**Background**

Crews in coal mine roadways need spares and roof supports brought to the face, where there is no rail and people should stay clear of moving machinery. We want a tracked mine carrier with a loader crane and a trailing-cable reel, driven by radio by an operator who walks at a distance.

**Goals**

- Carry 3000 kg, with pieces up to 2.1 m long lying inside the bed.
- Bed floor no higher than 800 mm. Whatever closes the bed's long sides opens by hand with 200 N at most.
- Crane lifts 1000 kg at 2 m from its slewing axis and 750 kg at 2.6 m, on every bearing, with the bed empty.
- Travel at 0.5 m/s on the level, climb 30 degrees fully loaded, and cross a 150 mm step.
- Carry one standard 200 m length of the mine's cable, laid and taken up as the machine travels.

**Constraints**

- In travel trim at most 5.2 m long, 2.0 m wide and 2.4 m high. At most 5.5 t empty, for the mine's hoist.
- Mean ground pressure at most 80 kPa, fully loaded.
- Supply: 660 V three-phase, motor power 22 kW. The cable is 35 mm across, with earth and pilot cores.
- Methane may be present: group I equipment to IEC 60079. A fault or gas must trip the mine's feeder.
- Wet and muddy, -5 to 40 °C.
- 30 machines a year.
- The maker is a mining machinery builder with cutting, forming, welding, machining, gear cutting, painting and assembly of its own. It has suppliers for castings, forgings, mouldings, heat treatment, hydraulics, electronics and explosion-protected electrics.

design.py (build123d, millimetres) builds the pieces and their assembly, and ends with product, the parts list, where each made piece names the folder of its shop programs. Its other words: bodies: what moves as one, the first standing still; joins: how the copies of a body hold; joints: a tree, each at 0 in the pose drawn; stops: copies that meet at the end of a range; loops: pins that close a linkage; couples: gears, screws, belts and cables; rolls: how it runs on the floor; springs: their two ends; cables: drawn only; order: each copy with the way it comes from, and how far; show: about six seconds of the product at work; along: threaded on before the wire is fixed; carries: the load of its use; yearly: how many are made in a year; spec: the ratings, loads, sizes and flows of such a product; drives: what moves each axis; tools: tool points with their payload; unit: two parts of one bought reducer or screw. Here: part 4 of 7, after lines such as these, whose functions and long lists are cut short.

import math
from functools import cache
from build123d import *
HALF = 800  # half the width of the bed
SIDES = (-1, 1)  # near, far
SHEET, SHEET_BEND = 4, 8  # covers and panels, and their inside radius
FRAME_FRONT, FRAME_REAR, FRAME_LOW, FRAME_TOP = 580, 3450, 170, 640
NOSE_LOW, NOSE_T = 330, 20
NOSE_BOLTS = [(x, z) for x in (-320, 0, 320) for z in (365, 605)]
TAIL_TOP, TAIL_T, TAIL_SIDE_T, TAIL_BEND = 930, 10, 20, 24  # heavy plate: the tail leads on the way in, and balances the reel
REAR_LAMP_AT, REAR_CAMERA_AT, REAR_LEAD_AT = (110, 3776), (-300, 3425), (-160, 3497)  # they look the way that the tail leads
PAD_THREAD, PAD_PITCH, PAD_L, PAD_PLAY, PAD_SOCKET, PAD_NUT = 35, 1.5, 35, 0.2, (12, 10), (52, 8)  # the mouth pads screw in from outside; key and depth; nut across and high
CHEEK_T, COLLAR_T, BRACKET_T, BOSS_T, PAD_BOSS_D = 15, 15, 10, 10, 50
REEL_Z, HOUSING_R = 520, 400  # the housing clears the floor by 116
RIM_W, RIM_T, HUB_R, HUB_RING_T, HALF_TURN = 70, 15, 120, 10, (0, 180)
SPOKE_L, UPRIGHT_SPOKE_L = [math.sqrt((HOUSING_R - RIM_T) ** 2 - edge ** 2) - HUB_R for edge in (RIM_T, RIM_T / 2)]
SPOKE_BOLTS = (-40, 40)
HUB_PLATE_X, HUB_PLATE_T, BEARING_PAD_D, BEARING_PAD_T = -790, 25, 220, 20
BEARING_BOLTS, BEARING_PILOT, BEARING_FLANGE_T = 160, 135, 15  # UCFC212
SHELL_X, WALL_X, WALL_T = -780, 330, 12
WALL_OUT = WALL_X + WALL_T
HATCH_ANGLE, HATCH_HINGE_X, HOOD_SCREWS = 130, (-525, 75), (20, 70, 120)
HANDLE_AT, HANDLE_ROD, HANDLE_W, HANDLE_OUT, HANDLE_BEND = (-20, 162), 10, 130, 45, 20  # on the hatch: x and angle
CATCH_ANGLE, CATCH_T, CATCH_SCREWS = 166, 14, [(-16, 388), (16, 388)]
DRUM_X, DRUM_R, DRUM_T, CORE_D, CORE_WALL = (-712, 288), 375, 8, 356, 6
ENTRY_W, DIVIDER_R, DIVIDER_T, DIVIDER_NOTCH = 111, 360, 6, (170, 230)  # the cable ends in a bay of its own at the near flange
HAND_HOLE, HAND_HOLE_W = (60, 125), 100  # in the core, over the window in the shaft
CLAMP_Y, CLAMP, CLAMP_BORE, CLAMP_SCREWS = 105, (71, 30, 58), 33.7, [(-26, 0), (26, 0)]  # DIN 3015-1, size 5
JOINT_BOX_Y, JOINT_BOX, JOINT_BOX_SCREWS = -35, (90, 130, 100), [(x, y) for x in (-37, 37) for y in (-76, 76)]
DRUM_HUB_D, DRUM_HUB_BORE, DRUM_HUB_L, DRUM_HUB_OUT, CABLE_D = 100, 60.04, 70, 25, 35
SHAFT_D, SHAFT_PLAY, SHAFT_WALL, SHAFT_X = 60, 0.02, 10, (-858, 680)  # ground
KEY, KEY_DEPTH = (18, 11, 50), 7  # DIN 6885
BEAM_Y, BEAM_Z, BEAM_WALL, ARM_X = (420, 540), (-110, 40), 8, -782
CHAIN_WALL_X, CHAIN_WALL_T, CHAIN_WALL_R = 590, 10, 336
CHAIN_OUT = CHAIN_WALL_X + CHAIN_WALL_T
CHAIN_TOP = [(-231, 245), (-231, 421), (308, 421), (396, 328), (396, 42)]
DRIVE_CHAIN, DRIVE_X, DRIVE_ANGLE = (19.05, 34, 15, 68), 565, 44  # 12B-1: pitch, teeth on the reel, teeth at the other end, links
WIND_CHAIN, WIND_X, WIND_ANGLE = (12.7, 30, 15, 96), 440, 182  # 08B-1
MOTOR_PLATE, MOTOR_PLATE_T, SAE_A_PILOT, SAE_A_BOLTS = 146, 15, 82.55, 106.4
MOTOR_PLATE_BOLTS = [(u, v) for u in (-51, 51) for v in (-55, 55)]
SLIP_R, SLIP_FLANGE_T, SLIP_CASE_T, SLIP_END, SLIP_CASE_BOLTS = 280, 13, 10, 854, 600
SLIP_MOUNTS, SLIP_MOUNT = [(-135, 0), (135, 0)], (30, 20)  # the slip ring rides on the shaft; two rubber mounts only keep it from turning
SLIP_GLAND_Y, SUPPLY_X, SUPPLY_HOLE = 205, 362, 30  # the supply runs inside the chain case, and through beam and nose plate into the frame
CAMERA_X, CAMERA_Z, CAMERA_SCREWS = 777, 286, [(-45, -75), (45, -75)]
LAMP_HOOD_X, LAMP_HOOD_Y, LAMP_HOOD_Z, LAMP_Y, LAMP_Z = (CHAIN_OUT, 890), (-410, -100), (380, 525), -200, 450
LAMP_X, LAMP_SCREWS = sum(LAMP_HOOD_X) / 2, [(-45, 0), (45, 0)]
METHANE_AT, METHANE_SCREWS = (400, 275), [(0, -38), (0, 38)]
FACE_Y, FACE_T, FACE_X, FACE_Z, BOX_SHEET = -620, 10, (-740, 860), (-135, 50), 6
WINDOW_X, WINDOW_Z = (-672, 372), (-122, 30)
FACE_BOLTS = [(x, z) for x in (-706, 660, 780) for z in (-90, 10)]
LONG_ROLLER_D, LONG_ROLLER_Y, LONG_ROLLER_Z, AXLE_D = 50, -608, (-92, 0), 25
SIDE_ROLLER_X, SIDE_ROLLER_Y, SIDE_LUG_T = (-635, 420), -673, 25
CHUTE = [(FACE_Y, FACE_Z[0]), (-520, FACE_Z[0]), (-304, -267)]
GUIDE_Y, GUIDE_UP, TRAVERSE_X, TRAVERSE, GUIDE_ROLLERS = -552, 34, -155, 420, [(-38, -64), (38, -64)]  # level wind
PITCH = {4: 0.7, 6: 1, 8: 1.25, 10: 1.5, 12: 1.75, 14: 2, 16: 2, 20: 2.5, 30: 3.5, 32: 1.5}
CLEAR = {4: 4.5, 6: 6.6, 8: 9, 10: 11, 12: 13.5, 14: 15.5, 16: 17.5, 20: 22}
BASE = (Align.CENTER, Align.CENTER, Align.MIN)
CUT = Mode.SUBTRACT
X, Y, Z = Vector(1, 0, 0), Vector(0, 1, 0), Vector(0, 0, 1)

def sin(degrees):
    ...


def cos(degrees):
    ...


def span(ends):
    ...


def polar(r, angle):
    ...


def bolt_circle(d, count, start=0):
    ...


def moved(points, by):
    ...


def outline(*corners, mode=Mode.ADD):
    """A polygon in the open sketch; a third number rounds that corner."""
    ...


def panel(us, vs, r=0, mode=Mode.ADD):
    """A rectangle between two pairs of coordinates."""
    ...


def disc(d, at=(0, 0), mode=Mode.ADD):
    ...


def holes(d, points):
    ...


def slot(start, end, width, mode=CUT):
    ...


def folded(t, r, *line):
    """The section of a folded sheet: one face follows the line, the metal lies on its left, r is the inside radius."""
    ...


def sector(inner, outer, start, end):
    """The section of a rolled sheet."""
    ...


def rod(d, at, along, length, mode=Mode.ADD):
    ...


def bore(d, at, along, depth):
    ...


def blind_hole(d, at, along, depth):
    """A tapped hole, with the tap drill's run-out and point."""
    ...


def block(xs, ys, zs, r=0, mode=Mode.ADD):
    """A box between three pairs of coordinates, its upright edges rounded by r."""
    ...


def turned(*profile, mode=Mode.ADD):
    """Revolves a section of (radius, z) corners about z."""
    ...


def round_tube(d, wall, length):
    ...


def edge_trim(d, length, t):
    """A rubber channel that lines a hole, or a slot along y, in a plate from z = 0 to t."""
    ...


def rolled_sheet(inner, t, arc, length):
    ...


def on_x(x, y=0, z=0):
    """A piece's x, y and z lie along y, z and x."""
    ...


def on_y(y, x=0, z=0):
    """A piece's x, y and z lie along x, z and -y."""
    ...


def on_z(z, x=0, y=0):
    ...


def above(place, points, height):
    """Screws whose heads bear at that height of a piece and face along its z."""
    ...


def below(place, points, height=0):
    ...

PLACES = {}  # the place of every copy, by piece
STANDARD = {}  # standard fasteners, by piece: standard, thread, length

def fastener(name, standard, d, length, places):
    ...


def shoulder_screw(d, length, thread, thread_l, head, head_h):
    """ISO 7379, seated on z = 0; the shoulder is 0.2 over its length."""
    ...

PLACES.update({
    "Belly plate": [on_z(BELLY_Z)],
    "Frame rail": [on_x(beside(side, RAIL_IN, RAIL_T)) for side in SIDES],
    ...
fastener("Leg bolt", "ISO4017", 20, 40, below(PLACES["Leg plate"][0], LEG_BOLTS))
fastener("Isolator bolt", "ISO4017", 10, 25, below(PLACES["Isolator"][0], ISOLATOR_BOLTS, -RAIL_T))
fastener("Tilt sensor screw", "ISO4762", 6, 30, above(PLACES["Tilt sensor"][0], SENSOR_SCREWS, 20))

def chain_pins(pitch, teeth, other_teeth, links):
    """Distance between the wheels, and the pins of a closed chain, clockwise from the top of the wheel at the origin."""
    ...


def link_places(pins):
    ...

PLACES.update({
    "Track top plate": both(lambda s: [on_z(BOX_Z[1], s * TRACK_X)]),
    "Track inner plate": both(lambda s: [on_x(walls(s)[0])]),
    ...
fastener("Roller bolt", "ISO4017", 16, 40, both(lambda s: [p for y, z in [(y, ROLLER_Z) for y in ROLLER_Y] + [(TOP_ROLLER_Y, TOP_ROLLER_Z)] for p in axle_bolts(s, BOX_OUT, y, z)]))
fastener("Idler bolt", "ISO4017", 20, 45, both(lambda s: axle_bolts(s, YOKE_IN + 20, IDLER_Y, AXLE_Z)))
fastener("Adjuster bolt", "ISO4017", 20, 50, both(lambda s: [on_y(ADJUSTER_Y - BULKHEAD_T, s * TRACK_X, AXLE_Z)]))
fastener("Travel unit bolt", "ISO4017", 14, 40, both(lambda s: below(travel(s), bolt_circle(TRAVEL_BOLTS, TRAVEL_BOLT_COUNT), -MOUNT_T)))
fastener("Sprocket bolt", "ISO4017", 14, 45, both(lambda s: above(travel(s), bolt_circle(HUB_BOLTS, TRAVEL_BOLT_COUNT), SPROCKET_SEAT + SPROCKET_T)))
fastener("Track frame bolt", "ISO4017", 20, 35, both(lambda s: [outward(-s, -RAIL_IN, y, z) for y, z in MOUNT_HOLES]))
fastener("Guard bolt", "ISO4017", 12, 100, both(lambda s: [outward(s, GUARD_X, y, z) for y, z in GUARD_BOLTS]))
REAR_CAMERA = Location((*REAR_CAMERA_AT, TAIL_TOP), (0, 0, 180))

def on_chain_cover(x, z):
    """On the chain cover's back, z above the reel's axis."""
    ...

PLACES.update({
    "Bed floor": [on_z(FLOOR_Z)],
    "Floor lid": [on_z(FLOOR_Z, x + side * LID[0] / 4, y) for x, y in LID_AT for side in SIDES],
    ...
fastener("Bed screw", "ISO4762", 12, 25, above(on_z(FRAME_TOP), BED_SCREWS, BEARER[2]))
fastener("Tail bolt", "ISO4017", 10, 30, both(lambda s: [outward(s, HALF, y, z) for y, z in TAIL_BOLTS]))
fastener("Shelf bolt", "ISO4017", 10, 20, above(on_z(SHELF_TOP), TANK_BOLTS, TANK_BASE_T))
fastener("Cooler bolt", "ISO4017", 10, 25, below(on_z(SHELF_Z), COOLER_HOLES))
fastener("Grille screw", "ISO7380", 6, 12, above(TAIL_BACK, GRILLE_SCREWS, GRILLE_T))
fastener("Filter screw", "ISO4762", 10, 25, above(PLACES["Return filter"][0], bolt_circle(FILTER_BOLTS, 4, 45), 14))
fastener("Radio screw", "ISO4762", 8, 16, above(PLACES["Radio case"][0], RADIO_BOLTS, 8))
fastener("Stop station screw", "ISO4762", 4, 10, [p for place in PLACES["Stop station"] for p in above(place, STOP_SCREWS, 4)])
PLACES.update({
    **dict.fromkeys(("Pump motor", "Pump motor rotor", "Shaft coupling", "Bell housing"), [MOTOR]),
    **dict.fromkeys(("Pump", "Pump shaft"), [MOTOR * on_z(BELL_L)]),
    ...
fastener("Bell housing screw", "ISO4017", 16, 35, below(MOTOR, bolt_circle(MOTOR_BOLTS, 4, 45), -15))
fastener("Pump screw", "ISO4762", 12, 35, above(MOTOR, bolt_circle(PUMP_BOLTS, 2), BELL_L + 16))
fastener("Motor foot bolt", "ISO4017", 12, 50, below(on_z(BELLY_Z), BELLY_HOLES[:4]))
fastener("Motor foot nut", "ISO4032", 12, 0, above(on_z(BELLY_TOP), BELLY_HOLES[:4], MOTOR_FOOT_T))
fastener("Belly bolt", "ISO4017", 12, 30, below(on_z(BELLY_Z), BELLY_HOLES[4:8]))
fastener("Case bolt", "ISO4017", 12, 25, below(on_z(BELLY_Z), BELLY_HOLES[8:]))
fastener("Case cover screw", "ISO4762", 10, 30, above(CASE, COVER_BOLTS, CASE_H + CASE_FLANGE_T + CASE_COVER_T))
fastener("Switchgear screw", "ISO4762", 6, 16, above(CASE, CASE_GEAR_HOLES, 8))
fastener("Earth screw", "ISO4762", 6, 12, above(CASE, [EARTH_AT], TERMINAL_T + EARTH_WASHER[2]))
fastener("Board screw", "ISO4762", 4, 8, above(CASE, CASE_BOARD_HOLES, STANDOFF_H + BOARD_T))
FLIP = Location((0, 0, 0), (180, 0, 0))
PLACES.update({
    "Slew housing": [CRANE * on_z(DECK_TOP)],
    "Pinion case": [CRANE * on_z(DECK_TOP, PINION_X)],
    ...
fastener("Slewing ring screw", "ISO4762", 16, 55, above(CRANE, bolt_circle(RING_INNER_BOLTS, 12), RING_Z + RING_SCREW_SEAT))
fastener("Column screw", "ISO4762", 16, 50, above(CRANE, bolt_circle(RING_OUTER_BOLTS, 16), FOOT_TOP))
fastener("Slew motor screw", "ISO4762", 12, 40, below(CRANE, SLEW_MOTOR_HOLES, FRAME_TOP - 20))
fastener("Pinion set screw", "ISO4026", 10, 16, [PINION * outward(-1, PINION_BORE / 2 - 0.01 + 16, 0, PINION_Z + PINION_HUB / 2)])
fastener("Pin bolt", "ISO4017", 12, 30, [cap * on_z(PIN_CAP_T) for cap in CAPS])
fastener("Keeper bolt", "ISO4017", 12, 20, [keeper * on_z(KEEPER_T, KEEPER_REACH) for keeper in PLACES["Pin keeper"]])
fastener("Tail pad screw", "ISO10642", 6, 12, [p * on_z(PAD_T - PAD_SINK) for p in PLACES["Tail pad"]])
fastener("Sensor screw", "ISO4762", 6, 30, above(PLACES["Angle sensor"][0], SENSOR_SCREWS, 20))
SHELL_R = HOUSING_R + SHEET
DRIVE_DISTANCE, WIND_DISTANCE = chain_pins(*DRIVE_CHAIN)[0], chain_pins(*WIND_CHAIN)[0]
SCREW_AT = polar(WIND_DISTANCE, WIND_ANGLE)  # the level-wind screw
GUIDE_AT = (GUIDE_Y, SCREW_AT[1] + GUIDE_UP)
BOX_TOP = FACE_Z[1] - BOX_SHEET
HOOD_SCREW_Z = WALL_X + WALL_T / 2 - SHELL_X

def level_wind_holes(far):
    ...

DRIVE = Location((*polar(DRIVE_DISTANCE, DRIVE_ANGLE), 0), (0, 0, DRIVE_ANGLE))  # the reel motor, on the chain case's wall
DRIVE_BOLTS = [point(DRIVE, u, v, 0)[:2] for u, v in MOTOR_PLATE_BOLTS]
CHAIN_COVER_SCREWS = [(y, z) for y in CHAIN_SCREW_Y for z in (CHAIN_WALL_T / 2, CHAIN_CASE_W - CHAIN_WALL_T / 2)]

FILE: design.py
@cache
def make_lamp_hood():
    """Section in x and z about the reel's axis, along z from its rear edge."""
    (left, right), (low, top), length = LAMP_HOOD_X, LAMP_HOOD_Z, span(LAMP_HOOD_Y)
    with BuildPart() as hood:
        with BuildSketch():
            folded(SHEET, SHEET_BEND, (right, low), (right, top), (left, top), (left, low))
        extrude(amount=length)
        with BuildSketch(Plane.YZ.offset(left)):
            outline((top - 25, length), (low, length), (low, length - 85), mode=Mode.ADD)  # the visor's cheeks slope back
            for k in range(6):
                with Locations((low + 82, 45 + 40 * k)):
                    SlotOverall(58, 11, rotation=20)  # louvres
        extrude(amount=right - left, mode=CUT)
    return hood.part


@cache
def make_lamp_plate():
    """About the lamp's axis."""
    half, low, top = span(LAMP_HOOD_X) / 2 - SHEET, LAMP_HOOD_Z[0] - LAMP_Z, LAMP_HOOD_Z[1] - SHEET - LAMP_Z
    with BuildPart() as plate:
        with BuildSketch():
            outline((-half, low), (half, low), (half, top, SHEET_BEND), (-half, top, SHEET_BEND))
            holes(CLEAR[8], LAMP_SCREWS)
            disc(24, mode=CUT)  # cable
        extrude(amount=6)
    return plate.part


@cache
def make_lamp():
    with BuildPart() as lamp:
        fins = [p for z in (22, 44, 66) for p in ((58, z), (64, z), (64, z + 10), (58, z + 10))]
        turned((0, 0), (58, 0), *fins, (58, 105), (67, 115), (67, 165, 4), (54, 165), (54, 150), (0, 150))
        for at in LAMP_SCREWS:
            bore(8, (*at, 0), Z, 16)
    return lamp.part


@cache
def make_lamp_glass():
    with BuildPart() as glass:
        turned((0, 150), (54, 150), (54, 162), (36, 170, 80), (0, 170))
    return glass.part


@cache
def make_slip_ring_stator():
    low, top = SLIP_MOUNT[1], SLIP_MOUNT[1] + SLIP_FLANGE_T
    with BuildPart() as stator:
        turned((50.05, low), (150, low), (150, top), (110, top), (110, 210, 10), (0, 210), (0, 190.2), (70.1, 190.2), (70.1, 89.8), (50.05, 89.8))
        for at in SLIP_MOUNTS:
            bore(CLEAR[8], (*at, low), Z, SLIP_FLANGE_T)
    return stator.part


@cache
def make_slip_ring_mount():
    """It seats on z = 0."""
    d, height = SLIP_MOUNT
    with BuildPart() as mount:
        turned((0, -20), (3, -20), (4, -19), (4, 0), (d / 2, 0), (d / 2, height), (0, height))
        bore(8, (0, 0, height), -Z, 8)
    return mount.part


@cache
def make_slip_ring_rotor():
    shaft_end = SHAFT_X[1] - CHAIN_OUT
    with BuildPart() as rotor:
        turned((SHAFT_D / 2, -28), (50, -28), (50, 90), (70, 90), (70, 190), (0, 190), (0, 170), (20, 170), (20, shaft_end), (SHAFT_D / 2, shaft_end))
        bore(10, (0, 0, -19), Y, 50)
    return rotor.part


@cache
def make_slip_case_flange():
    with BuildPart() as flange:
        with BuildSketch():
            Circle(SLIP_R + 38)
            Circle(SLIP_R - 20, mode=CUT)
            holes(CLEAR[10], bolt_circle(SLIP_CASE_BOLTS, 6, 30))
        extrude(amount=SLIP_CASE_T)
    return flange.part


SHELL_ARC = (-89.9, 269.9)  # a shell that is rolled shut, its seam at the bottom
SLIP_END_T = 6


@cache
def make_slip_case_shell():
    return rolled_sheet(SLIP_R - SHEET, SHEET, SHELL_ARC, SLIP_END - CHAIN_OUT - SLIP_CASE_T)


@cache
def make_slip_case_end():
    with BuildPart() as plate:
        with BuildSketch():
            Circle(SLIP_R)
        extrude(amount=SLIP_END_T)
    return plate.part


CAMERA_BRACKET_X = (700, SLIP_END)


@cache
def make_camera_bracket():
    front = -215
    with BuildPart() as bracket:
        with BuildSketch():
            folded(6, 14, (0, CAMERA_Z), (front, CAMERA_Z), (front, math.sqrt(SLIP_R ** 2 - (front + 6) ** 2)))
        extrude(amount=span(CAMERA_BRACKET_X))
        for x, y in CAMERA_SCREWS:
            bore(6, (y, CAMERA_Z, CAMERA_X + x - CAMERA_BRACKET_X[0]), -Y, 6)
    return bracket.part


CAMERA_FRONT, CAMERA_H = -490, 80


@cache
def make_camera():
    with BuildPart() as camera:
        block((-65, 65), (-200, -55), (0, 8), 8)
        block((-80, 80), (CAMERA_FRONT, -150), (0, CAMERA_H), 6)
        block((-88, 88), (-270, -235), (0, CAMERA_H + 2), 3)  # flameproof joint
        block((-92, 92), (CAMERA_FRONT - 35, -225), (CAMERA_H, CAMERA_H + 4), 10)  # drip shield
        bore(68, (0, CAMERA_FRONT, CAMERA_H / 2), Y, 8)
        for at in CAMERA_SCREWS:
            bore(CLEAR[6], (*at, 0), Z, 8)
    return camera.part


@cache
def make_camera_window():
    with BuildPart() as window:
        rod(68, (0, CAMERA_FRONT + 2, CAMERA_H / 2), Y, 6)
    return window.part


# ---------------------------------------------------------------- Drum and its drive

DRUM_HUB_X = (DRUM_X[0] - DRUM_T - DRUM_HUB_OUT, DRUM_X[1] + DRUM_T + DRUM_HUB_OUT - DRUM_HUB_L)
KEY_TOP = SHAFT_D / 2 - KEY_DEPTH + KEY[1] + 0.4
KEY_X = [x + DRUM_HUB_L / 2 for x in DRUM_HUB_X] + [WIND_X + 21, DRIVE_X - 20]
REEL_INSERT, SCREW_INSERT = (75.6, -8.4, 56.7), (28.2, 2.3, 33.3)  # UC212 and UC204: outside, from, to
CABLE_WINDOW_X, CABLE_WINDOW_W = (-668, -598), 30  # under the hand hole


@cache
def make_drum_flange():
    with BuildPart() as flange:
        with BuildSketch():
            Circle(DRUM_R)
            disc(DRUM_HUB_D + 0.4, mode=CUT)
            for k in range(12):  # chevron slots, which air the cable
                a = 30 * k + 15
                outline((*polar(196, a - 13), 4), (*polar(266, a - 2), 3), (*polar(330, a - 18), 4), (*polar(338, a - 16), 4), (*polar(268, a + 1.5), 6), (*polar(190, a - 10), 4), mode=CUT)
        extrude(amount=DRUM_T)
    return flange.part


@cache
def make_drum_core():
    with BuildPart() as core:
        add(rolled_sheet(CORE_D / 2 - CORE_WALL, CORE_WALL, SHELL_ARC, span(DRUM_X)))
        with BuildSketch():
            sector(CORE_D / 4, CORE_D, *HAND_HOLE)
        extrude(amount=HAND_HOLE_W, dir=Z, mode=CUT)
    return core.part


@cache
def make_drum_divider():
    """The coil's near flange; the cable's first turn slants through its notch."""
    with BuildPart() as divider:
        with BuildSketch():
            Circle(DIVIDER_R)
            disc(CORE_D + 0.06, mode=CUT)
            with BuildSketch(mode=CUT):
                sector(CORE_D / 4, CORE_D / 2 + CABLE_D + 15, *DIVIDER_NOTCH)
        extrude(amount=DIVIDER_T)
    return divider.part


CLAMP_BRACKET_T, CLAMP_COVER_T = 10, 3


@cache
def make_clamp_bracket():
    """It lies on the core, across the bay; the cable comes from +y."""
    with BuildPart() as bracket:
        with BuildSketch():
            panel((-ENTRY_W / 2, ENTRY_W / 2), (-125, 130))
            holes(6, moved(CLAMP_SCREWS, (0, CLAMP_Y)) + moved(JOINT_BOX_SCREWS, (0, JOINT_BOX_Y)))
        extrude(amount=CLAMP_BRACKET_T)
    return bracket.part


JOINT_GLANDS = ((1, 55, 35), (-1, 40, 30))  # for the trailing cable and for the slip ring's tail: end, across, long


@cache
def make_terminal_box():
    w, length, height = JOINT_BOX
    with BuildPart() as case:
        block((-w / 2, w / 2), (-length / 2 - 19, length / 2 + 19), (0, 6), 6)
        block((2 - w / 2, w / 2 - 2), (-length / 2, length / 2), (0, height - 14), 8)
        block((-w / 2, w / 2), (-length / 2 - 2, length / 2 + 2), (height - 14, height), 10)  # cover
        for way, d, reach in JOINT_GLANDS:
            rod(d, (0, way * length / 2, CLAMP[2] / 2), Y * way, reach)
        for at in JOINT_BOX_SCREWS:
            bore(CLEAR[6], (*at, 0), Z, 6)
    return case.part


@cache
def make_cable_clamp():
    """Both halves and the cover plate, about the cable, whose sheath it squeezes."""
    w, t, h = CLAMP
    with BuildPart() as clamp:
        block((-w / 2, w / 2), (-t / 2, t / 2), (-h / 2, h / 2 + CLAMP_COVER_T), 2)
        bore(CLAMP_BORE, (0, -t / 2, 0), Y, t)
        for at in CLAMP_SCREWS:
            bore(7, (*at, -h / 2), Z, h + CLAMP_COVER_T)
    return clamp.part


@cache
def make_drum_hub():
    r, outer = DRUM_HUB_BORE / 2, DRUM_HUB_D / 2
    with BuildPart() as hub:
        turned((r + 1, 0), (outer - 1, 0), (outer, 1), (outer, DRUM_HUB_L - 1), (outer - 1, DRUM_HUB_L), (r + 1, DRUM_HUB_L), (r, DRUM_HUB_L - 1), (r, 1))
        block((0, KEY_TOP), (-KEY[0] / 2, KEY[0] / 2), (0, DRUM_HUB_L), mode=CUT)
        bore(10, (0, 0, 11), Y, outer)
    return hub.part


def cable_window(margin):
    """The window in the shaft, grown by that margin, as a sketch on its middle plane."""
    with BuildSketch(Plane.XZ, mode=Mode.PRIVATE) as window:
        with Locations((0, sum(CABLE_WINDOW_X) / 2)):
            SlotOverall(span(CABLE_WINDOW_X) + 2 * margin, CABLE_WINDOW_W + 2 * margin, rotation=90)
    return window.sketch


@cache
def make_reel_shaft():
    """Ground tube along z, which is x of the machine; the keys lie on +x, the cable enters on +y."""
    with BuildPart() as shaft:
        rod(SHAFT_D - SHAFT_PLAY, (0, 0, SHAFT_X[0]), Z, span(SHAFT_X))
        bore(SHAFT_D - 2 * SHAFT_WALL, (0, 0, SHAFT_X[0]), Z, span(SHAFT_X))
        with BuildSketch(Plane.YZ.offset(SHAFT_D / 2 - KEY_DEPTH)):
            with Locations(*[(0, x) for x in KEY_X]):
                SlotOverall(KEY[2], KEY[0], rotation=90)
        extrude(amount=KEY_DEPTH, mode=CUT)
        extrude(cable_window(0), amount=SHAFT_D, dir=Y, mode=CUT)
    return shaft.part


@cache
def make_window_grommet():
    """Edge trim round the window, with a lip inside and outside the shaft."""
    outer, inner, (start, end) = SHAFT_D / 2, SHAFT_D / 2 - SHAFT_WALL, (CABLE_WINDOW_X[0] - 10, CABLE_WINDOW_X[1] + 10)
    with BuildPart() as trim:
        extrude(cable_window(1.5), amount=SHAFT_D, dir=Y)
        turned((inner, start), (outer, start), (outer, end), (inner, end), mode=CUT)
        extrude(cable_window(0), amount=SHAFT_D, dir=Y)
        extrude(cable_window(-3), amount=SHAFT_D, dir=Y, mode=CUT)
        turned((inner - 2, start), (outer + 3, start), (outer + 3, end), (inner - 2, end), mode=Mode.INTERSECT)
    return trim.part


DRUM_SPACER, DRUM_FLOAT = (70, 4.5), 0.5  # between each hub and its bearing's inner ring
NEAR_SPACER_X = (HUB_PLATE_X - REEL_INSERT[1] + DRUM_FLOAT, DRUM_HUB_X[0])
FAR_SPACER_X = (DRUM_HUB_X[1] + DRUM_HUB_L, WALL_OUT + BEARING_PAD_T + REEL_INSERT[1] - DRUM_FLOAT)


@cache
def make_near_drum_spacer():
    return round_tube(*DRUM_SPACER, span(NEAR_SPACER_X))


@cache
def make_far_drum_spacer():
    return round_tube(*DRUM_SPACER, span(FAR_SPACER_X))


@cache
def make_shaft_plug():
    r = SHAFT_D / 2 - SHAFT_WALL
    with BuildPart() as plug:
        turned((0, -4), (SHAFT_D / 2, -4, 3), (SHAFT_D / 2, 0), (r + 0.02, 0), (r + 0.02, 16), (r - 2, 18), (r - 3, 18), (r - 3, 0), (0, 0))
    return plug.part


def parallel_key(width, height, length):
    with BuildPart() as key:
        with BuildSketch():
            SlotOverall(length, width)
        extrude(amount=height)
    return key.part


@cache
def make_reel_key():
    return parallel_key(*KEY)


@cache
def make_trailing_cable():
    """200 m wound on the drum in five layers."""
    turns, core = (span(DRUM_X) - ENTRY_W - DIVIDER_T) // CABLE_D, CORE_D / 2
    r, ridges = core + CABLE_D * (1 + 4 * cos(30)), []
    for k in range(turns):
        ridges += [(r - 12, k * CABLE_D + 1), (r, (k + 0.25) * CABLE_D), (r, (k + 0.75) * CABLE_D), (r - 12, (k + 1) * CABLE_D - 1)]
    with BuildPart() as coil:
        turned((core, 1), *ridges, (core, turns * CABLE_D - 1))
    return coil.part


def insert_ring(bore_d, outer, start, end, grub):
    """The inner ring of a bearing unit, with a tapped hole for its grub screw."""
    with BuildPart() as ring:
        turned((bore_d / 2, start), (outer / 2, start), (outer / 2, start + 0.25 * (end - start)), (outer / 2 + 2, start + 0.39 * (end - start)), (outer / 2, start + 0.53 * (end - start)), (outer / 2, end), (bore_d / 2, end))
        bore(grub, (0, 0, end - 0.8 * grub), Y, outer)
    return ring.part


def insert_seat(outer, start, end):
    r = outer / 2 + 0.05
    turned((0, start - 4), (r, start - 4), (r, start + 0.25 * (end - start)), (r + 2, start + 0.39 * (end - start)), (r, start + 0.53 * (end - start)), (r, end), (0, end), mode=CUT)


@cache
def make_reel_bearing():
    with BuildPart() as housing:
        turned((0, -12), (BEARING_PILOT / 2, -12), (BEARING_PILOT / 2, 0), (97.5, 0), (97.5, BEARING_FLANGE_T, 3), (64, BEARING_FLANGE_T), (60, 36, 5), (0, 36))
        insert_seat(*REEL_INSERT)
        for at in bolt_circle(BEARING_BOLTS, 4, 45):
            bore(19, (*at, 0), Z, BEARING_FLANGE_T)
    return housing.part


@cache
def make_reel_bearing_ring():
    return insert_ring(SHAFT_D, *REEL_INSERT, 10)


@cache
def make_screw_bearing():
    with BuildPart() as housing:
        with BuildSketch():
            outline((0, -68, 11.5), (33, 0, 30), (0, 68, 11.5), (-33, 0, 30))
            holes(12, [(0, -45), (0, 45)])
        extrude(amount=12)
        Cylinder(28, 25.5, align=BASE)
        insert_seat(*SCREW_INSERT)
    return housing.part


@cache
def make_screw_bearing_ring():
    with BuildPart() as ring:
        add(insert_ring(20, *SCREW_INSERT, 6).rotate(Axis.Z, 90))
    return ring.part


CHAIN_SIZES = {19.05: (12.07, 11.68, 16.1, 11.1), 12.7: (8.51, 7.75, 11.8, 7.2)}  # ISO 606: roller, inner width, plate height, tooth width

def chain_wheel(chain, end, bore_d, hub, length, key, key_top):
    """The sprocket at the first or second end of a chain, its teeth about z = 0 and in mesh, its hub along z by length."""
    pitch, teeth = chain[0], chain[1 + end]
    roller, _, _, width = CHAIN_SIZES[pitch]
    distance, pins = chain_pins(*chain)
    seated = (max(pins, key=lambda p: p.X) - Vector(distance, 0)) if end else pins[0]
    r, seat = pitch / 2 / sin(180 / teeth), roller / 2 + 0.08
    with BuildPart() as wheel:
        with BuildSketch(Plane.XY.offset(-width / 2)):
            Circle(r + 0.2 * pitch)
            with PolarLocations(r, teeth, math.degrees(math.atan2(seated.Y, seated.X))):
                outline((-2 * seat, 0, seat), (seat, -3 * seat * sin(30) / cos(30)), (seat, 3 * seat * sin(30) / cos(30)), mode=CUT)
        extrude(amount=width)
        rod(hub, (0, 0, 0), Z * math.copysign(1, length), abs(length))
        with Locations(Location((0, 0, 0), (0, 0, -(DRIVE_ANGLE if chain is DRIVE_CHAIN else WIND_ANGLE)))):
            with Locations((key_top / 2, 0, 0)):
                Box(key_top, key, 200, mode=CUT)
            bore(8, (0, 0, 0.62 * length), Y, hub / 2)
        Cylinder(bore_d / 2, 200, mode=CUT)
    return wheel.part


SPROCKET_HUBS = {"Reel sprocket": (SHAFT_D, 100, -45), "Motor sprocket": (25, 64, 29), "Wind drive sprocket": (SHAFT_D, 96, 46), "Wind screw sprocket": (20, 45, -25)}  # bore, hub, hub's length


@cache
def make_reel_sprocket():
    return chain_wheel(DRIVE_CHAIN, 0, *SPROCKET_HUBS["Reel sprocket"], KEY[0], KEY_TOP)


@cache
def make_motor_sprocket():
    return chain_wheel(DRIVE_CHAIN, 1, *SPROCKET_HUBS["Motor sprocket"], 8, 15.8)


@cache
def make_wind_drive_sprocket():
    return chain_wheel(WIND_CHAIN, 0, *SPROCKET_HUBS["Wind drive sprocket"], KEY[0], KEY_TOP)


@cache
def make_wind_screw_sprocket():
    return chain_wheel(WIND_CHAIN, 1, *SPROCKET_HUBS["Wind screw sprocket"], 6, 12.8)


def roller_chain(chain):
    """A closed loop round the first sprocket at the origin; each link is a pair of plates with two rollers or, every other one, two pins."""
    pitch = chain[0]
    roller, gap, height, _ = CHAIN_SIZES[pitch]
    plate, links = 0.1 * pitch, []
    for outer in (0, 1):
        with BuildPart() as link:
            for side in SIDES:
                with BuildSketch(Plane.XY.offset(side * (gap / 2 + outer * (plate + 0.1)))):
                    SlotCenterToCenter(pitch, height)
                extrude(amount=side * plate)
            for x in (-pitch / 2, pitch / 2):
                if outer:
                    rod(0.3 * pitch, (x, 0, -gap / 2 - 2.5 * plate), Z, gap + 5 * plate)
                else:
                    rod(roller, (x, 0, -gap / 2), Z, gap)
                    bore(0.3 * pitch + 0.08, (x, 0, -gap), Z, 2 * gap)
        links.append(link.part.solid())
    return Part(Compound([links[k % 2].moved(place) for k, place in enumerate(link_places(chain_pins(*chain)[1]))]).wrapped)


@cache
def make_drive_chain():
    return roller_chain(DRIVE_CHAIN)


@cache
def make_wind_chain():
    return roller_chain(WIND_CHAIN)


@cache
def make_reel_motor_plate():
    with BuildPart() as plate:
        with BuildSketch():
            RectangleRounded(MOTOR_PLATE, MOTOR_PLATE, 10)
            disc(SAE_A_PILOT, mode=CUT)
            holes(12, bolt_circle(SAE_A_BOLTS, 2, 90))
            for u, v in MOTOR_PLATE_BOLTS:
                slot((u - 4, v), (u + 4, v), CLEAR[10])  # to tension the chain
        extrude(amount=MOTOR_PLATE_T)
    return plate.part


@cache
def make_reel_motor():
    """SAE A flange on z = 0, the shaft along -z."""
    with BuildPart() as motor:
        with BuildSketch():
            outline((0, -86, 14), (60, 0, 45), (0, 86, 14), (-60, 0, 45))
            holes(CLEAR[12], bolt_circle(SAE_A_BOLTS, 2, 90))
        extrude(amount=16)
        turned((0, -6), (SAE_A_PILOT / 2 - 0.03, -6), (SAE_A_PILOT / 2 - 0.03, 0), (40, 0), (40, 165, 5), (22, 165), (22, 190), (0, 190))
        block((0, 52), (-30, 30), (30, 100), 4)  # tension valve with the ports
        turned((0, -6), (12.55, -6), (12.55, 20), (20.1, 20), (20.1, 90), (0, 90), mode=CUT)
    return motor.part


@cache
def make_reel_motor_shaft():
    end = DRIVE_X - CHAIN_OUT - MOTOR_PLATE_T - 6
    with BuildPart() as shaft:
        turned((0, end), (12.5, end), (12.5, 20.2), (20, 20.2), (20, 89.8), (0, 89.8))
        block((0, 15.5), (-4, 4), (end + 2, end + 34))  # key
    return shaft.part


# ---------------------------------------------------------------- Fairlead and level wind

END_T, CHEEK_PLATE_T = 10, 10
BOX_X = (FACE_X[0] + END_T, FACE_X[1] - END_T)
AXLE_L = span(WINDOW_X) - 2 * CHEEK_PLATE_T
GUIDE_L = WALL_X - FACE_X[0]


@cache
def make_fairlead_top():
    with BuildPart() as sheet:
        with BuildSketch():
            outline((FACE_X[0], FACE_Y), (BOX_X[1], FACE_Y), (BOX_X[1], -340), (WALL_OUT + 2, -340), (WALL_OUT + 2, -408), (FACE_X[0], -408))
        extrude(amount=BOX_SHEET)
    return sheet.part


@cache
def make_fairlead_bottom():
    with BuildPart() as sheet:
        with BuildSketch():
            outline((WALL_OUT, FACE_Y), (BOX_X[1], FACE_Y), (BOX_X[1], -325), (CHAIN_WALL_X, -325), (CHAIN_WALL_X, BEAM_Y[0]), (WALL_OUT, BEAM_Y[0]))
        extrude(amount=BOX_SHEET)
    return sheet.part


@cache
def make_cable_grommet():
    """It lines the supply's way through beam, mount plate and nose plate."""
    return edge_trim(SUPPLY_HOLE, 0, FRAME_FRONT - BEAM_Y[0])


@cache
def make_cable_chute():
    with BuildPart() as chute:
        with BuildSketch():
            folded(BOX_SHEET, 40, *CHUTE)
        extrude(amount=WALL_X - BOX_X[0])
    return chute.part


@cache
def make_fairlead_near_end():
    with BuildPart() as plate:
        with BuildSketch():
            outline((FACE_Y, BOX_TOP), *CHUTE[:2], (CHUTE[2][0] + 10, CHUTE[2][1] + 4), (-300, 0), (-HOUSING_R - 1, 0), (-HOUSING_R - 1, BOX_TOP))
            Circle(HOUSING_R, mode=CUT)
            level_wind_holes(False)
        extrude(amount=END_T)
    return plate.part


def face_pad(xs):
    with BuildPart() as pad:
        with BuildSketch():
            panel(xs, (FACE_Z[0] + BOX_SHEET, BOX_TOP))
            holes(12, [(x, z) for x, z in FACE_BOLTS if xs[0] < x < xs[1]])
        extrude(amount=12)
    return pad.part


@cache
def make_near_face_pad():
    return face_pad((BOX_X[0], -694))


@cache
def make_far_face_pad():
    return face_pad((620, 820))


@cache
def make_fairlead_face():
    (left, right), (low, top) = FACE_X, FACE_Z
    with BuildPart() as face:
        with BuildSketch():
            outline((left, low), (right - 30, low), (right, low + 22), (right, top - 8), (right - 12, top), (left, top))
            panel(WINDOW_X, WINDOW_Z, mode=CUT)
            for x, z in FACE_BOLTS:
                if x > 0:
                    slot((x - 24, z), (x + 24, z), CLEAR[12])
                else:
                    disc(CLEAR[12], (x, z), CUT)
        extrude(amount=FACE_T)
    return face.part


@cache
def make_fairlead_far_end():
    with BuildPart() as plate:
        with BuildSketch():
            outline((FACE_Y, FACE_Z[0] + 22), (-340, FACE_Z[0] + 22, 15), (-340, FACE_Z[1] - 8, 15), (FACE_Y, FACE_Z[1] - 8))
        extrude(amount=END_T)
    return plate.part


@cache
def make_roller_cheek():
    with BuildPart() as cheek_plate:
        with BuildSketch():
            panel((FACE_Y - FACE_T, LONG_ROLLER_Y + 28), (WINDOW_Z[0] + 0.2, WINDOW_Z[1] - 0.2))
            holes(CLEAR[10], [(LONG_ROLLER_Y, z) for z in LONG_ROLLER_Z])
        extrude(amount=CHEEK_PLATE_T)
    return cheek_plate.part


@cache
def make_side_roller_lug():
    back = FACE_Y - FACE_T - SIDE_ROLLER_Y
    with BuildPart() as lug:
        with BuildSketch():
            outline((-100, back), (-100, back - 12, 8), (-24, -28, 30), (24, -28, 30), (100, back - 12, 8), (100, back))  # its foot reaches past the window
            disc(16, mode=CUT)
        extrude(amount=SIDE_LUG_T)
    return lug.part


AXLE_TAP = 20


def axle(length, both_ends):
    with BuildPart() as bar:
        Cylinder(AXLE_D / 2, length, align=BASE)
        blind_hole(10, (0, 0, length), -Z, AXLE_TAP)
        if both_ends:
            blind_hole(10, (0, 0, 0), Z, AXLE_TAP)
    return bar.part


@cache
def make_roller_axle():
    return axle(AXLE_L, True)


@cache
def make_guide_rod():
    return axle(GUIDE_L, False)


ROLLER_SPRING = (36, 5, 6)  # a wave spring as fitted: it gives as the roller grows, 2 in 20 degrees
LONG_ROLLER = (LONG_ROLLER_D, (LONG_ROLLER_D - AXLE_D - 0.6) / 2, AXLE_L - ROLLER_SPRING[2])


@cache
def make_roller_spring():
    return round_tube(*ROLLER_SPRING)


@cache
def make_long_roller():
    return round_tube(*LONG_ROLLER)


SIDE_ROLLER, GUIDE_ROLLER = (76, 20.4, 99), (36, 16.4, 59)  # across, bore, length


def plastic_roller(d, bore_d, length):
    r, inner = d / 2, bore_d / 2
    with BuildPart() as roller:
        turned((inner, 0), (r - 3, 0), (r, 3), (r, length - 3), (r - 3, length), (inner, length))
    return roller.part


@cache
def make_side_roller():
    return plastic_roller(*SIDE_ROLLER)


@cache
def make_guide_roller():
    return plastic_roller(*GUIDE_ROLLER)


@cache
def make_side_roller_screw():
    return shoulder_screw(20, 100, 16, 22, 30, 14)


@cache
def make_guide_roller_screw():
    return shoulder_screw(16, 60, 12, 18, 24, 11)


SCREW_KEY, SCREW_KEY_SEAT, SCREW_KEY_X = (6, 6, 22), 6.5, WIND_X - 10  # DIN 6885


@cache
def make_wind_screw_key():
    return parallel_key(*SCREW_KEY)


@cache
def make_wind_screw():
    """Along z, which is x of the machine; its crossing grooves are left off."""
    with BuildPart() as screw:
        turned((0, FACE_X[0] - 36), (10, FACE_X[0] - 36), (10, BOX_X[0]), (16, BOX_X[0]), (16, WALL_X), (10, WALL_X), (10, WIND_X + 4), (0, WIND_X + 4))
        with BuildSketch(Plane.YZ.offset(SCREW_KEY_SEAT)):
            with Locations((0, SCREW_KEY_X)):
                SlotOverall(SCREW_KEY[2], SCREW_KEY[0], rotation=90)
        extrude(amount=SCREW_KEY[1], mode=CUT)
    return screw.part


@cache
def make_wind_follower():
    """About the screw; x as in the machine."""
    guide = GUIDE_Y - SCREW_AT[0]
    with BuildPart() as follower:
        with BuildSketch(Plane.YZ.offset(-60)):
            outline((30, -30, 6), (30, 30, 6), (guide + 22, GUIDE_UP + 21, 6), (guide - 22, GUIDE_UP + 21, 12), (guide - 22, GUIDE_UP - 21, 6), (guide + 8, -30))
        extrude(amount=120)
        bore(32.1, (-60, 0, 0), X, 120)
        bore(AXLE_D + 0.1, (-60, guide, GUIDE_UP), X, 120)
        for at in GUIDE_ROLLERS:
            bore(12, (*at, -30), Z, 20)
    return follower.part


def reel(x, y=0, z=0, turn=0):
    """About the reel's axis, from x toward the far side."""
    return on_x(x, y, REEL_Z + z) * Location((0, 0, 0), (0, 0, turn))


def reel_out(side, x, y=0, z=0):
    """About the reel's axis, from x outward on that side; a piece's y stays up."""
    return Plane((x, y, REEL_Z + z), x_dir=Y * side, z_dir=X * side).location


def grub(place, radius, z, length):
    """A set screw on a piece's +y whose tip bears on the shaft."""
    return place * Plane((0, radius + length, z), x_dir=X, z_dir=Y).location


REEL = on_z(REEL_Z)
SPOKE_MID = HUB_R + SPOKE_L / 2
RIM_MID = RIM_W / 2 - HALF
SPLIT_BOLTS = [(RIM_MID, way * SPOKE_MID + u) for way in SIDES for u in SPOKE_BOLTS]
DRIVE_AT = polar(DRIVE_DISTANCE, DRIVE_ANGLE)
REEL_MOTOR = reel(CHAIN_OUT + MOTOR_PLATE_T) * DRIVE
REEL_BEARINGS = [reel_out(-1, HUB_PLATE_X), reel_out(1, WALL_OUT + BEARING_PAD_T)]
SCREW_BEARINGS = [reel_out(-1, FACE_X[0], *SCREW_AT), reel_out(1, WALL_OUT, *SCREW_AT)]
DRUM_BAY = Plane((DRUM_X[0] + ENTRY_W / 2, CORE_D / 2 + CLAMP_BRACKET_T, REEL_Z), x_dir=X, z_dir=Y).location  # the face of the clamp bracket
CABLE_CLAMP, JOINT_BOX_PLACE = DRUM_BAY * on_z(CLAMP[2] / 2, 0, CLAMP_Y), DRUM_BAY * on_z(0, 0, JOINT_BOX_Y)
CATCH = reel(WALL_X, turn=CATCH_ANGLE - 90)
FOLLOWER = REEL * Location((TRAVERSE_X, *SCREW_AT))
SIDE_ROLLERS = [REEL * on_z(FACE_Z[0] + SIDE_LUG_T, x, SIDE_ROLLER_Y) for x in SIDE_ROLLER_X]
LAMPS = [REEL * on_y(LAMP_Y, LAMP_X, LAMP_Z), Plane((*REAR_LAMP_AT, TAIL_TOP + LAMP_Z - LAMP_HOOD_Z[0]), x_dir=-X, z_dir=Y).location]
CAMERAS = [REEL * on_z(CAMERA_Z, CAMERA_X), REAR_CAMERA]
METHANE = on_chain_cover(*METHANE_AT)
CHAIN_ENDS = {"Reel sprocket": (DRIVE_X, (0, 0), DRIVE_ANGLE), "Motor sprocket": (DRIVE_X, DRIVE_AT, DRIVE_ANGLE), "Wind drive sprocket": (WIND_X, (0, 0), WIND_ANGLE), "Wind screw sprocket": (WIND_X, SCREW_AT, WIND_ANGLE)}
PLACES.update({
    "Rim half": [reel(-HALF, turn=turn) for turn in (180, 0)],
    "Hub ring half": [reel(-HALF, turn=turn) for turn in (180, 0)],
    "Hub plate half": [reel(HUB_PLATE_X, turn=turn) for turn in (180, 0)],
    "Upright spoke": [Plane((RIM_MID, -RIM_T / 2, REEL_Z + way * (HUB_R + UPRIGHT_SPOKE_L / 2)), x_dir=Z, z_dir=Y).location for way in SIDES],
    "Split spoke": [Location((RIM_MID, way * SPOKE_MID, REEL_Z + z), (0, 0, 90)) for z in (-RIM_T, 0) for way in SIDES],
    "Reel trough": [reel(SHELL_X)],
    "Reel hood": [reel(SHELL_X)],
    "Reel hatch": [reel(SHELL_X)],
    "Hatch handle": [Plane((HANDLE_AT[0], *moved([polar(SHELL_R, HANDLE_AT[1])], (0, REEL_Z))[0]), x_dir=X, z_dir=(0, *polar(1, HANDLE_AT[1]))).location],
    "Hatch catch": [CATCH],
    "Reel far wall": [reel(WALL_X)],
    "Bearing pad": [reel(WALL_OUT)],
    "Reel arm": [reel(ARM_X - WALL_T)],
    "Reel beam": [reel(ARM_X, sum(BEAM_Y) / 2, sum(BEAM_Z) / 2)],
    "Reel mount plate": [on_y(FRAME_FRONT - NOSE_T)],
    "Chain case inner wall": [reel(WALL_OUT)],
    "Chain case outer wall": [reel(CHAIN_WALL_X)],
    "Chain cover": [reel(WALL_OUT)],
    "Chain guard": [reel(WALL_OUT)],
    "Methane sensor": [METHANE],
    "Lamp hood": [REEL * on_y(LAMP_HOOD_Y[1])],
    "Lamp plate": [lamp * on_z(-6) for lamp in LAMPS],
    **dict.fromkeys(("Lamp", "Lamp glass"), LAMPS),
    **dict.fromkeys(("Slip ring stator", "Slip ring rotor", "Slip case flange"), [reel(CHAIN_OUT)]),
    "Slip ring mount": above(reel(CHAIN_OUT), SLIP_MOUNTS, 0),
    "Slip case shell": [reel(CHAIN_OUT + SLIP_CASE_T)],
    "Slip case end": [reel(SLIP_END)],
    "Power gland": PLACES["Power gland"] + [reel_out(-1, CHAIN_WALL_X, SLIP_GLAND_Y)],
    "Shaft plug": [reel(SHAFT_X[0])],
    "Camera bracket": [reel(CAMERA_BRACKET_X[0])],
    **dict.fromkeys(("Camera", "Camera window"), CAMERAS),
    "Drum core": [reel(DRUM_X[0])],
    "Drum flange": [reel(DRUM_X[0] - DRUM_T), reel(DRUM_X[1])],
    "Drum hub": [reel(DRUM_HUB_X[0]), reel(DRUM_HUB_X[1] + DRUM_HUB_L) * FLIP],
    "Near drum spacer": [reel(NEAR_SPACER_X[0])],
    "Far drum spacer": [reel(FAR_SPACER_X[0])],
    "Drum divider": [reel(DRUM_X[0] + ENTRY_W)],
    "Trailing cable": [reel(DRUM_X[0] + ENTRY_W + DIVIDER_T)],
    "Clamp bracket": [DRUM_BAY * on_z(-CLAMP_BRACKET_T)],
    "Terminal box": [JOINT_BOX_PLACE],
    "Cable clamp": [CABLE_CLAMP],
    **dict.fromkeys(("Reel shaft", "Window grommet"), [reel(0)]),
    "Reel key": [Plane((x, SHAFT_D / 2 - KEY_DEPTH, REEL_Z), x_dir=X, z_dir=Y).location for x in KEY_X],
    **dict.fromkeys(("Reel bearing", "Reel bearing ring"), REEL_BEARINGS),
    **dict.fromkeys(("Screw bearing", "Screw bearing ring"), SCREW_BEARINGS),
    **{name: [reel(x, *at, turn)] for name, (x, at, turn) in CHAIN_ENDS.items()},
    "Drive chain": [reel(DRIVE_X, turn=DRIVE_ANGLE)],
    "Wind chain": [reel(WIND_X, turn=WIND_ANGLE)],
    "Reel motor plate": [reel(CHAIN_OUT) * DRIVE],
    "Reel motor": [REEL_MOTOR],
    "Reel motor shaft": [reel(CHAIN_OUT + MOTOR_PLATE_T, *DRIVE_AT)],
    "Fairlead top": [REEL * on_z(BOX_TOP)],
    "Fairlead bottom": [REEL * on_z(FACE_Z[0])],
    "Cable grommet": [Plane((SUPPLY_X, BEAM_Y[0], REEL_Z), x_dir=X, z_dir=Y).location],
    "Cable chute": [reel(BOX_X[0])],
    "Fairlead near end": [reel(FACE_X[0])],
    **dict.fromkeys(("Near face pad", "Far face pad"), [REEL * on_y(FACE_Y + 12)]),
    "Fairlead face": [REEL * on_y(FACE_Y)],
    "Fairlead far end": [reel(BOX_X[1])],
    "Roller cheek": [reel(WINDOW_X[0]), reel(WINDOW_X[1] - CHEEK_PLATE_T)],
    "Side roller lug": [place * on_z(-SIDE_LUG_T) for place in SIDE_ROLLERS],
    "Roller axle": [reel(WINDOW_X[0] + CHEEK_PLATE_T, LONG_ROLLER_Y, z) for z in LONG_ROLLER_Z],
    "Roller spring": [reel(WINDOW_X[0] + CHEEK_PLATE_T + LONG_ROLLER[2], LONG_ROLLER_Y, z) for z in LONG_ROLLER_Z],
    "Long roller": [reel(WINDOW_X[0] + CHEEK_PLATE_T, LONG_ROLLER_Y, z) for z in LONG_ROLLER_Z],
    "Side roller": [place * on_z(0.1) for place in SIDE_ROLLERS],
    "Side roller screw": SIDE_ROLLERS,
    "Guide rod": [reel(FACE_X[0], *GUIDE_AT)],
    "Wind screw": [reel(0, *SCREW_AT)],
    "Wind screw key": [Plane((SCREW_KEY_X, SCREW_AT[0] + SCREW_KEY_SEAT, REEL_Z + SCREW_AT[1]), x_dir=X, z_dir=Y).location],
    "Wind follower": [FOLLOWER],
    "Guide roller": below(FOLLOWER, GUIDE_ROLLERS, -31.1),
    "Guide roller screw": below(FOLLOWER, GUIDE_ROLLERS, -30),
})
fastener("Reel mount bolt", "ISO4017", 20, 40, below(on_y(FRAME_FRONT), NOSE_BOLTS))
fastener("Spoke bolt", "ISO4017", 12, 45, above(REEL, SPLIT_BOLTS, RIM_T))
fastener("Spoke nut", "ISO4032", 12, 0, below(REEL, SPLIT_BOLTS, -RIM_T))
fastener("Hood screw", "ISO7380", 6, 16, [Plane((SHELL_X + HOOD_SCREW_Z, *moved([polar(SHELL_R, a)], (0, REEL_Z))[0]), z_dir=(0, *polar(1, a))).location for a in HOOD_SCREWS])
fastener("Chain cover screw", "ISO7380", 6, 16, above(REEL, [(WALL_OUT + z, y) for y, z in CHAIN_COVER_SCREWS], CHAIN_TOP[1][1] + SHEET))
fastener("Cable clamp screw", "ISO4762", 6, 70, above(CABLE_CLAMP, CLAMP_SCREWS, CLAMP[2] / 2 + CLAMP_COVER_T))
fastener("Terminal box screw", "ISO4762", 6, 16, above(JOINT_BOX_PLACE, JOINT_BOX_SCREWS, 6))
fastener("Hatch catch screw", "ISO4762", 4, 25, below(CATCH, CATCH_SCREWS, -CATCH_T))
fastener("Hub stud", "ROD", 16, 90, above(REEL_BEARINGS[0], bolt_circle(BEARING_BOLTS, 4, 45), 90 - HUB_PLATE_T))
fastener("Hub nut", "ISO4032", 16, 0, above(REEL_BEARINGS[0], bolt_circle(BEARING_BOLTS, 4, 45), BEARING_FLANGE_T))
fastener("Reel bearing screw", "ISO4762", 16, 35, above(REEL_BEARINGS[1], bolt_circle(BEARING_BOLTS, 4, 45), BEARING_FLANGE_T))
fastener("Screw bearing screw", "ISO4762", 10, 25, [p for place in SCREW_BEARINGS for p in above(place, [(0, -45), (0, 45)], 12)])
fastener("Shaft set screw", "ISO4026", 10, 16, [grub(reel(x), SHAFT_D / 2, 0, 16) for x in (DRUM_HUB_X[0] + 11, CHAIN_OUT - 19)] + [grub(reel(DRUM_HUB_X[1] + DRUM_HUB_L) * FLIP, SHAFT_D / 2, 11, 16)])
fastener("Reel bearing set screw", "ISO4026", 10, 8, [grub(place, SHAFT_D / 2, REEL_INSERT[2] - 8, 8) for place in REEL_BEARINGS])
fastener("Screw bearing set screw", "ISO4026", 6, 5, [grub(place * Location((0, 0, 0), (0, 0, 90)), 10, SCREW_INSERT[2] - 4.8, 5) for place in SCREW_BEARINGS])
fastener("Sprocket set screw", "ISO4026", 8, 12, [grub(reel(x, *at), SPROCKET_HUBS[name][0] / 2, 0.62 * SPROCKET_HUBS[name][2], 12) for name, (x, at, _) in CHAIN_ENDS.items()])
fastener("Reel motor screw", "ISO4762", 12, 30, above(REEL_MOTOR, bolt_circle(SAE_A_BOLTS, 2, 90), 16))
fastener("Chain wall screw", "ISO4762", 10, 25, above(reel(CHAIN_OUT), DRIVE_BOLTS, MOTOR_PLATE_T))
fastener("Slip ring screw", "ISO4762", 8, 20, above(reel(CHAIN_OUT), SLIP_MOUNTS, SLIP_MOUNT[1] + SLIP_FLANGE_T))
fastener("Slip case bolt", "ISO4017", 10, 20, above(reel(CHAIN_OUT), bolt_circle(SLIP_CASE_BOLTS, 6, 30), SLIP_CASE_T))
fastener("Lamp screw", "ISO4762", 8, 20, [p for lamp in LAMPS for p in below(lamp, LAMP_SCREWS, -6)])
fastener("Camera screw", "ISO4762", 6, 16, [p for camera in CAMERAS for p in above(camera, CAMERA_SCREWS, 8)])
fastener("Methane sensor screw", "ISO4762", 4, 10, above(METHANE, METHANE_SCREWS, 6))
fastener("Face bolt", "ISO4017", 12, 25, above(REEL * on_y(FACE_Y), FACE_BOLTS, FACE_T))
fastener("Axle screw", "ISO4762", 10, 25, [reel_out(side, x, LONG_ROLLER_Y, z) for z in LONG_ROLLER_Z for side, x in zip(SIDES, WINDOW_X)] + [reel_out(1, WALL_OUT, *GUIDE_AT)])


# ---------------------------------------------------------------- Parts list

ORANGE, BLACK, YELLOW, RED, PALE = "#e2761b paint", "#1c1c1e paint", "#d9b920 paint", "#b5261c paint", "#d8dcc0 plastic"
S355, PIN_STEEL = "structural steel S355", "alloy steel 42CrMo4"


def made(material, finish, *names, **more):
    return {name: {"folder": name.lower().replace(" ", "_"), "material": material, "finish": finish, **more} for name in names}


def bought(what, kg, finish, *threads, material="steel", **more):
    return {"bought": what, "grams": round(1000 * kg), "material": material, "finish": finish, **({"threads": list(threads)} if threads else {}), **more}


def thread(d, start, along, length, male=False, pitch=None):
    return {"male": male, "d": d, "pitch": pitch or PITCH[d], "from": list(start), "to": list(Vector(start) + along * length)}


def tapped(d, points, z, depth):
    """Tapped holes that run from the height z by depth."""
    return [thread(d, (*at, z), Z, depth) for at in points]


def shaft_ends(d, half):
    return tapped(d, [(0, 0)], half, -32) + tapped(d, [(0, 0)], -half, 32)


def stud(d, length, pitch=None):
    return thread(d, (0, 0, 0), -Z, length, True, pitch)


def grub_hole(d, z, inner, outer, turn=0):
    way = Y.rotate(Axis.Z, turn)
    return thread(d, way * outer + Z * z, -way, outer - inner)


def sprocket(name, what, kg, turn):
    bore_d, hub, length = SPROCKET_HUBS[name]
    return {name: bought(what + ", bored and keyed", kg, "blackened steel", grub_hole(8, 0.62 * length, bore_d / 2, hub / 2, -turn))}


TRAVEL_UNIT = "hydraulic travel unit 5400 N m: two-speed piston motor 40 and 20 cm3, shifted by pilot oil, planetary reducer 50:1 with towing disconnect, spring brake 130 N m, speed encoder Ex ia"
SLEW_UNIT = "hydraulic slewing gear motor 900 N m: orbital motor 80 cm3, planetary gear 5:1, spring brake 220 N m, absolute encoder Ex ia"
PUMP_MOTOR = "flameproof induction motor 660 V 22 kW 1470 rpm, IEC 180L B35, with speed encoder Ex ia"
PUMP = "tandem gear pump 25 + 16 cm3, 200 bar, SAE B"
REEL_DRIVE = "orbital hydraulic motor 160 cm3 200 N m, SAE A, with tension valve and encoder Ex ia"
LIFT_RAM = "hydraulic cylinder 125/90 x 400, 160 bar, bushed eyes with grease nipples, counterbalance valve, position encoder Ex ia"
BOOM_RAM = "back-to-back hydraulic cylinder 63/45 x 500 + 500, 160 bar, bushed eyes, sequence and holding valves, position encoders Ex ia"
LEG_RAM = "hydraulic stabiliser cylinder 63/50 x 300, 160 bar, with flange, foot, holding valve and pressure switch Ex ia"
SLEWING_RING = "four-point slewing bearing 240 x 492 x 70, sealed, with grease port and outside teeth, module 6, 80 teeth"
SLIP_RING = "flameproof slip ring 1140 V 63 A, five rings, with potted tail and outlet gland"
ISOLATOR_UNIT = "flameproof isolator switch 1140 V 100 A, three poles and pilot contact, with glands and padlockable handle"
HOOK_UNIT = "clevis sling hook with spring latch, 2 t, grade 80, EN 1677-2"
LEVEL_WIND = "self-reversing lead screw 32 x 17.5, stroke 840, with follower"
BUTT_HINGE = "weld-on butt hinge 120 x 70 x 4"
BOTTOM_ROLLER, TOP_ROLLER = "track roller 110, sealed for life", "carrier roller 80, sealed for life"
IDLER, UCFC, UCFL = "track idler wheel 380, sealed for life", "flange bearing unit UCFC212", "flange bearing unit UCFL204"
RADIO, STOP = "intrinsically safe radio receiver Ex ia, 12 V 5 W, with horn and stop relay", "intrinsically safe emergency stop station Ex ia, 12 V 10 mA, mushroom 40, two break contacts"
LAMP_UNIT, CAMERA_UNIT = "flameproof LED lamp 24 V 30 W", "flameproof camera 24 V 8 W"

PIECES = {
    **made(S355, ORANGE, "Belly plate", "Frame rail", "Cross plate", "Front cross plate", "Frame nose plate", "Deck rib", "Front gusset", "Rear gusset", "Leg plate", "Bed seat", "Tail shelf",
           "Bed floor", "Floor lid", "Bed eye", "Bearer", "Front bearer", "Near skirt", "Far skirt", "Front skirt", "Mudguard", "Mudguard side", "Post", "Post cap", "Front panel", "Notch panel",
           "Cross wall panel", "Wall rail", "Notch rail", "Cross wall rail", "Rear board", "Latch pin", "Near side panel", "Far side panel", "Near side rail", "Far side rail",
           "Side rib", "Side end plate", "Latch boss", "Side latch", "Rear latch", "Tail hood", "Tail side", "Tail ballast", "Cooler duct", "Vent grille",
           "Tank base", "Tank shell", "Tank back", "Tank end", "Filter ring", "Suction pipe", "Drain boss",
           "Case base", "Case side", "Case end", "Case flange", "Case cover",
           "Column side", "Column back", "Column front", "Pivot boss", "Cylinder lug", "Pin keeper", "Large pin cap", "Small pin cap", "Lift sleeve", "Root sleeve", "Tip sleeve",
           "Outer boom half", "Middle boom half", "Inner boom half", "Outer collar", "Middle collar", "Boom back plate", "Boom tip cap", "Near cheek", "Far cheek",
           "Tip bracket", "Tip web", "Cylinder saddle", "Hook lug",
           "Rim half", "Hub ring half", "Upright spoke", "Split spoke", "Reel trough", "Reel hood", "Reel hatch", "Hatch handle", "Reel far wall", "Bearing pad", "Reel arm", "Reel beam",
           "Reel mount plate", "Chain case inner wall", "Chain case outer wall", "Chain cover", "Chain guard", "Lamp hood", "Lamp plate", "Slip case flange", "Slip case shell",
           "Slip case end", "Camera bracket", "Drum core", "Drum flange", "Drum divider", "Drum hub", "Clamp bracket", "Near drum spacer", "Far drum spacer", "Reel motor plate",
           "Fairlead top", "Fairlead bottom", "Cable chute", "Fairlead near end", "Near face pad", "Far face pad", "Fairlead face", "Fairlead far end", "Roller cheek", "Side roller lug"),
    **made(S355, BLACK, "Crane deck", "Slew housing", "Pinion case", "Pinion lid", "Column foot", "Track top plate", "Track inner plate", "Track outer plate", "Track end plate",
           "Adjuster bulkhead", "Yoke guide", "Drive plate", "Drive post", "Mount tube", "Mount flange", "Top roller lug", "Yoke arm", "Yoke plate"),
    **made(S355, YELLOW, "Side guard", "Guard spacer"),
    **made(S355, RED, "Lashing eye"),
    **made(S355, "steel", "Reel shaft"),
    **made("stainless steel 304", "stainless steel", "Roller axle", "Guide rod"),
    **made("steel C45", BLACK, "Track sprocket"),
    **made("spring steel", BLACK, "Recoil spring"),
    **made(PIN_STEEL, "steel", "Slew pinion"),
    **made(PIN_STEEL, "blackened steel", "Boom pin", "Foot pin", "Root pin", "Tip pin"),
    **made("phosphor bronze", "bronze", "Pivot bush"),
    **made("acetal (POM)", PALE, "Tail pad", "Long roller", "Side roller", "Guide roller"),
    **made(S355, ORANGE, "Hub plate half", threads=tapped(16, bolt_circle(BEARING_BOLTS, 4, 45)[:2], 0, HUB_PLATE_T)),
    **made(S355, ORANGE, "Pad boss", threads=[thread(PAD_THREAD, (0, 0, 0), Z, BOSS_T, pitch=PAD_PITCH)]),
    **made("phosphor bronze", "bronze", "Mouth pad", threads=[thread(PAD_THREAD, (0, 0, 0), Z, PAD_L, True, PAD_PITCH)]),
    **made("FR4", "green plastic", "Valve driver board"),
    **{name: {"bought": f"{standard} M{d}" + (f"x{length}" if length else "")} for name, (standard, d, length) in STANDARD.items()},
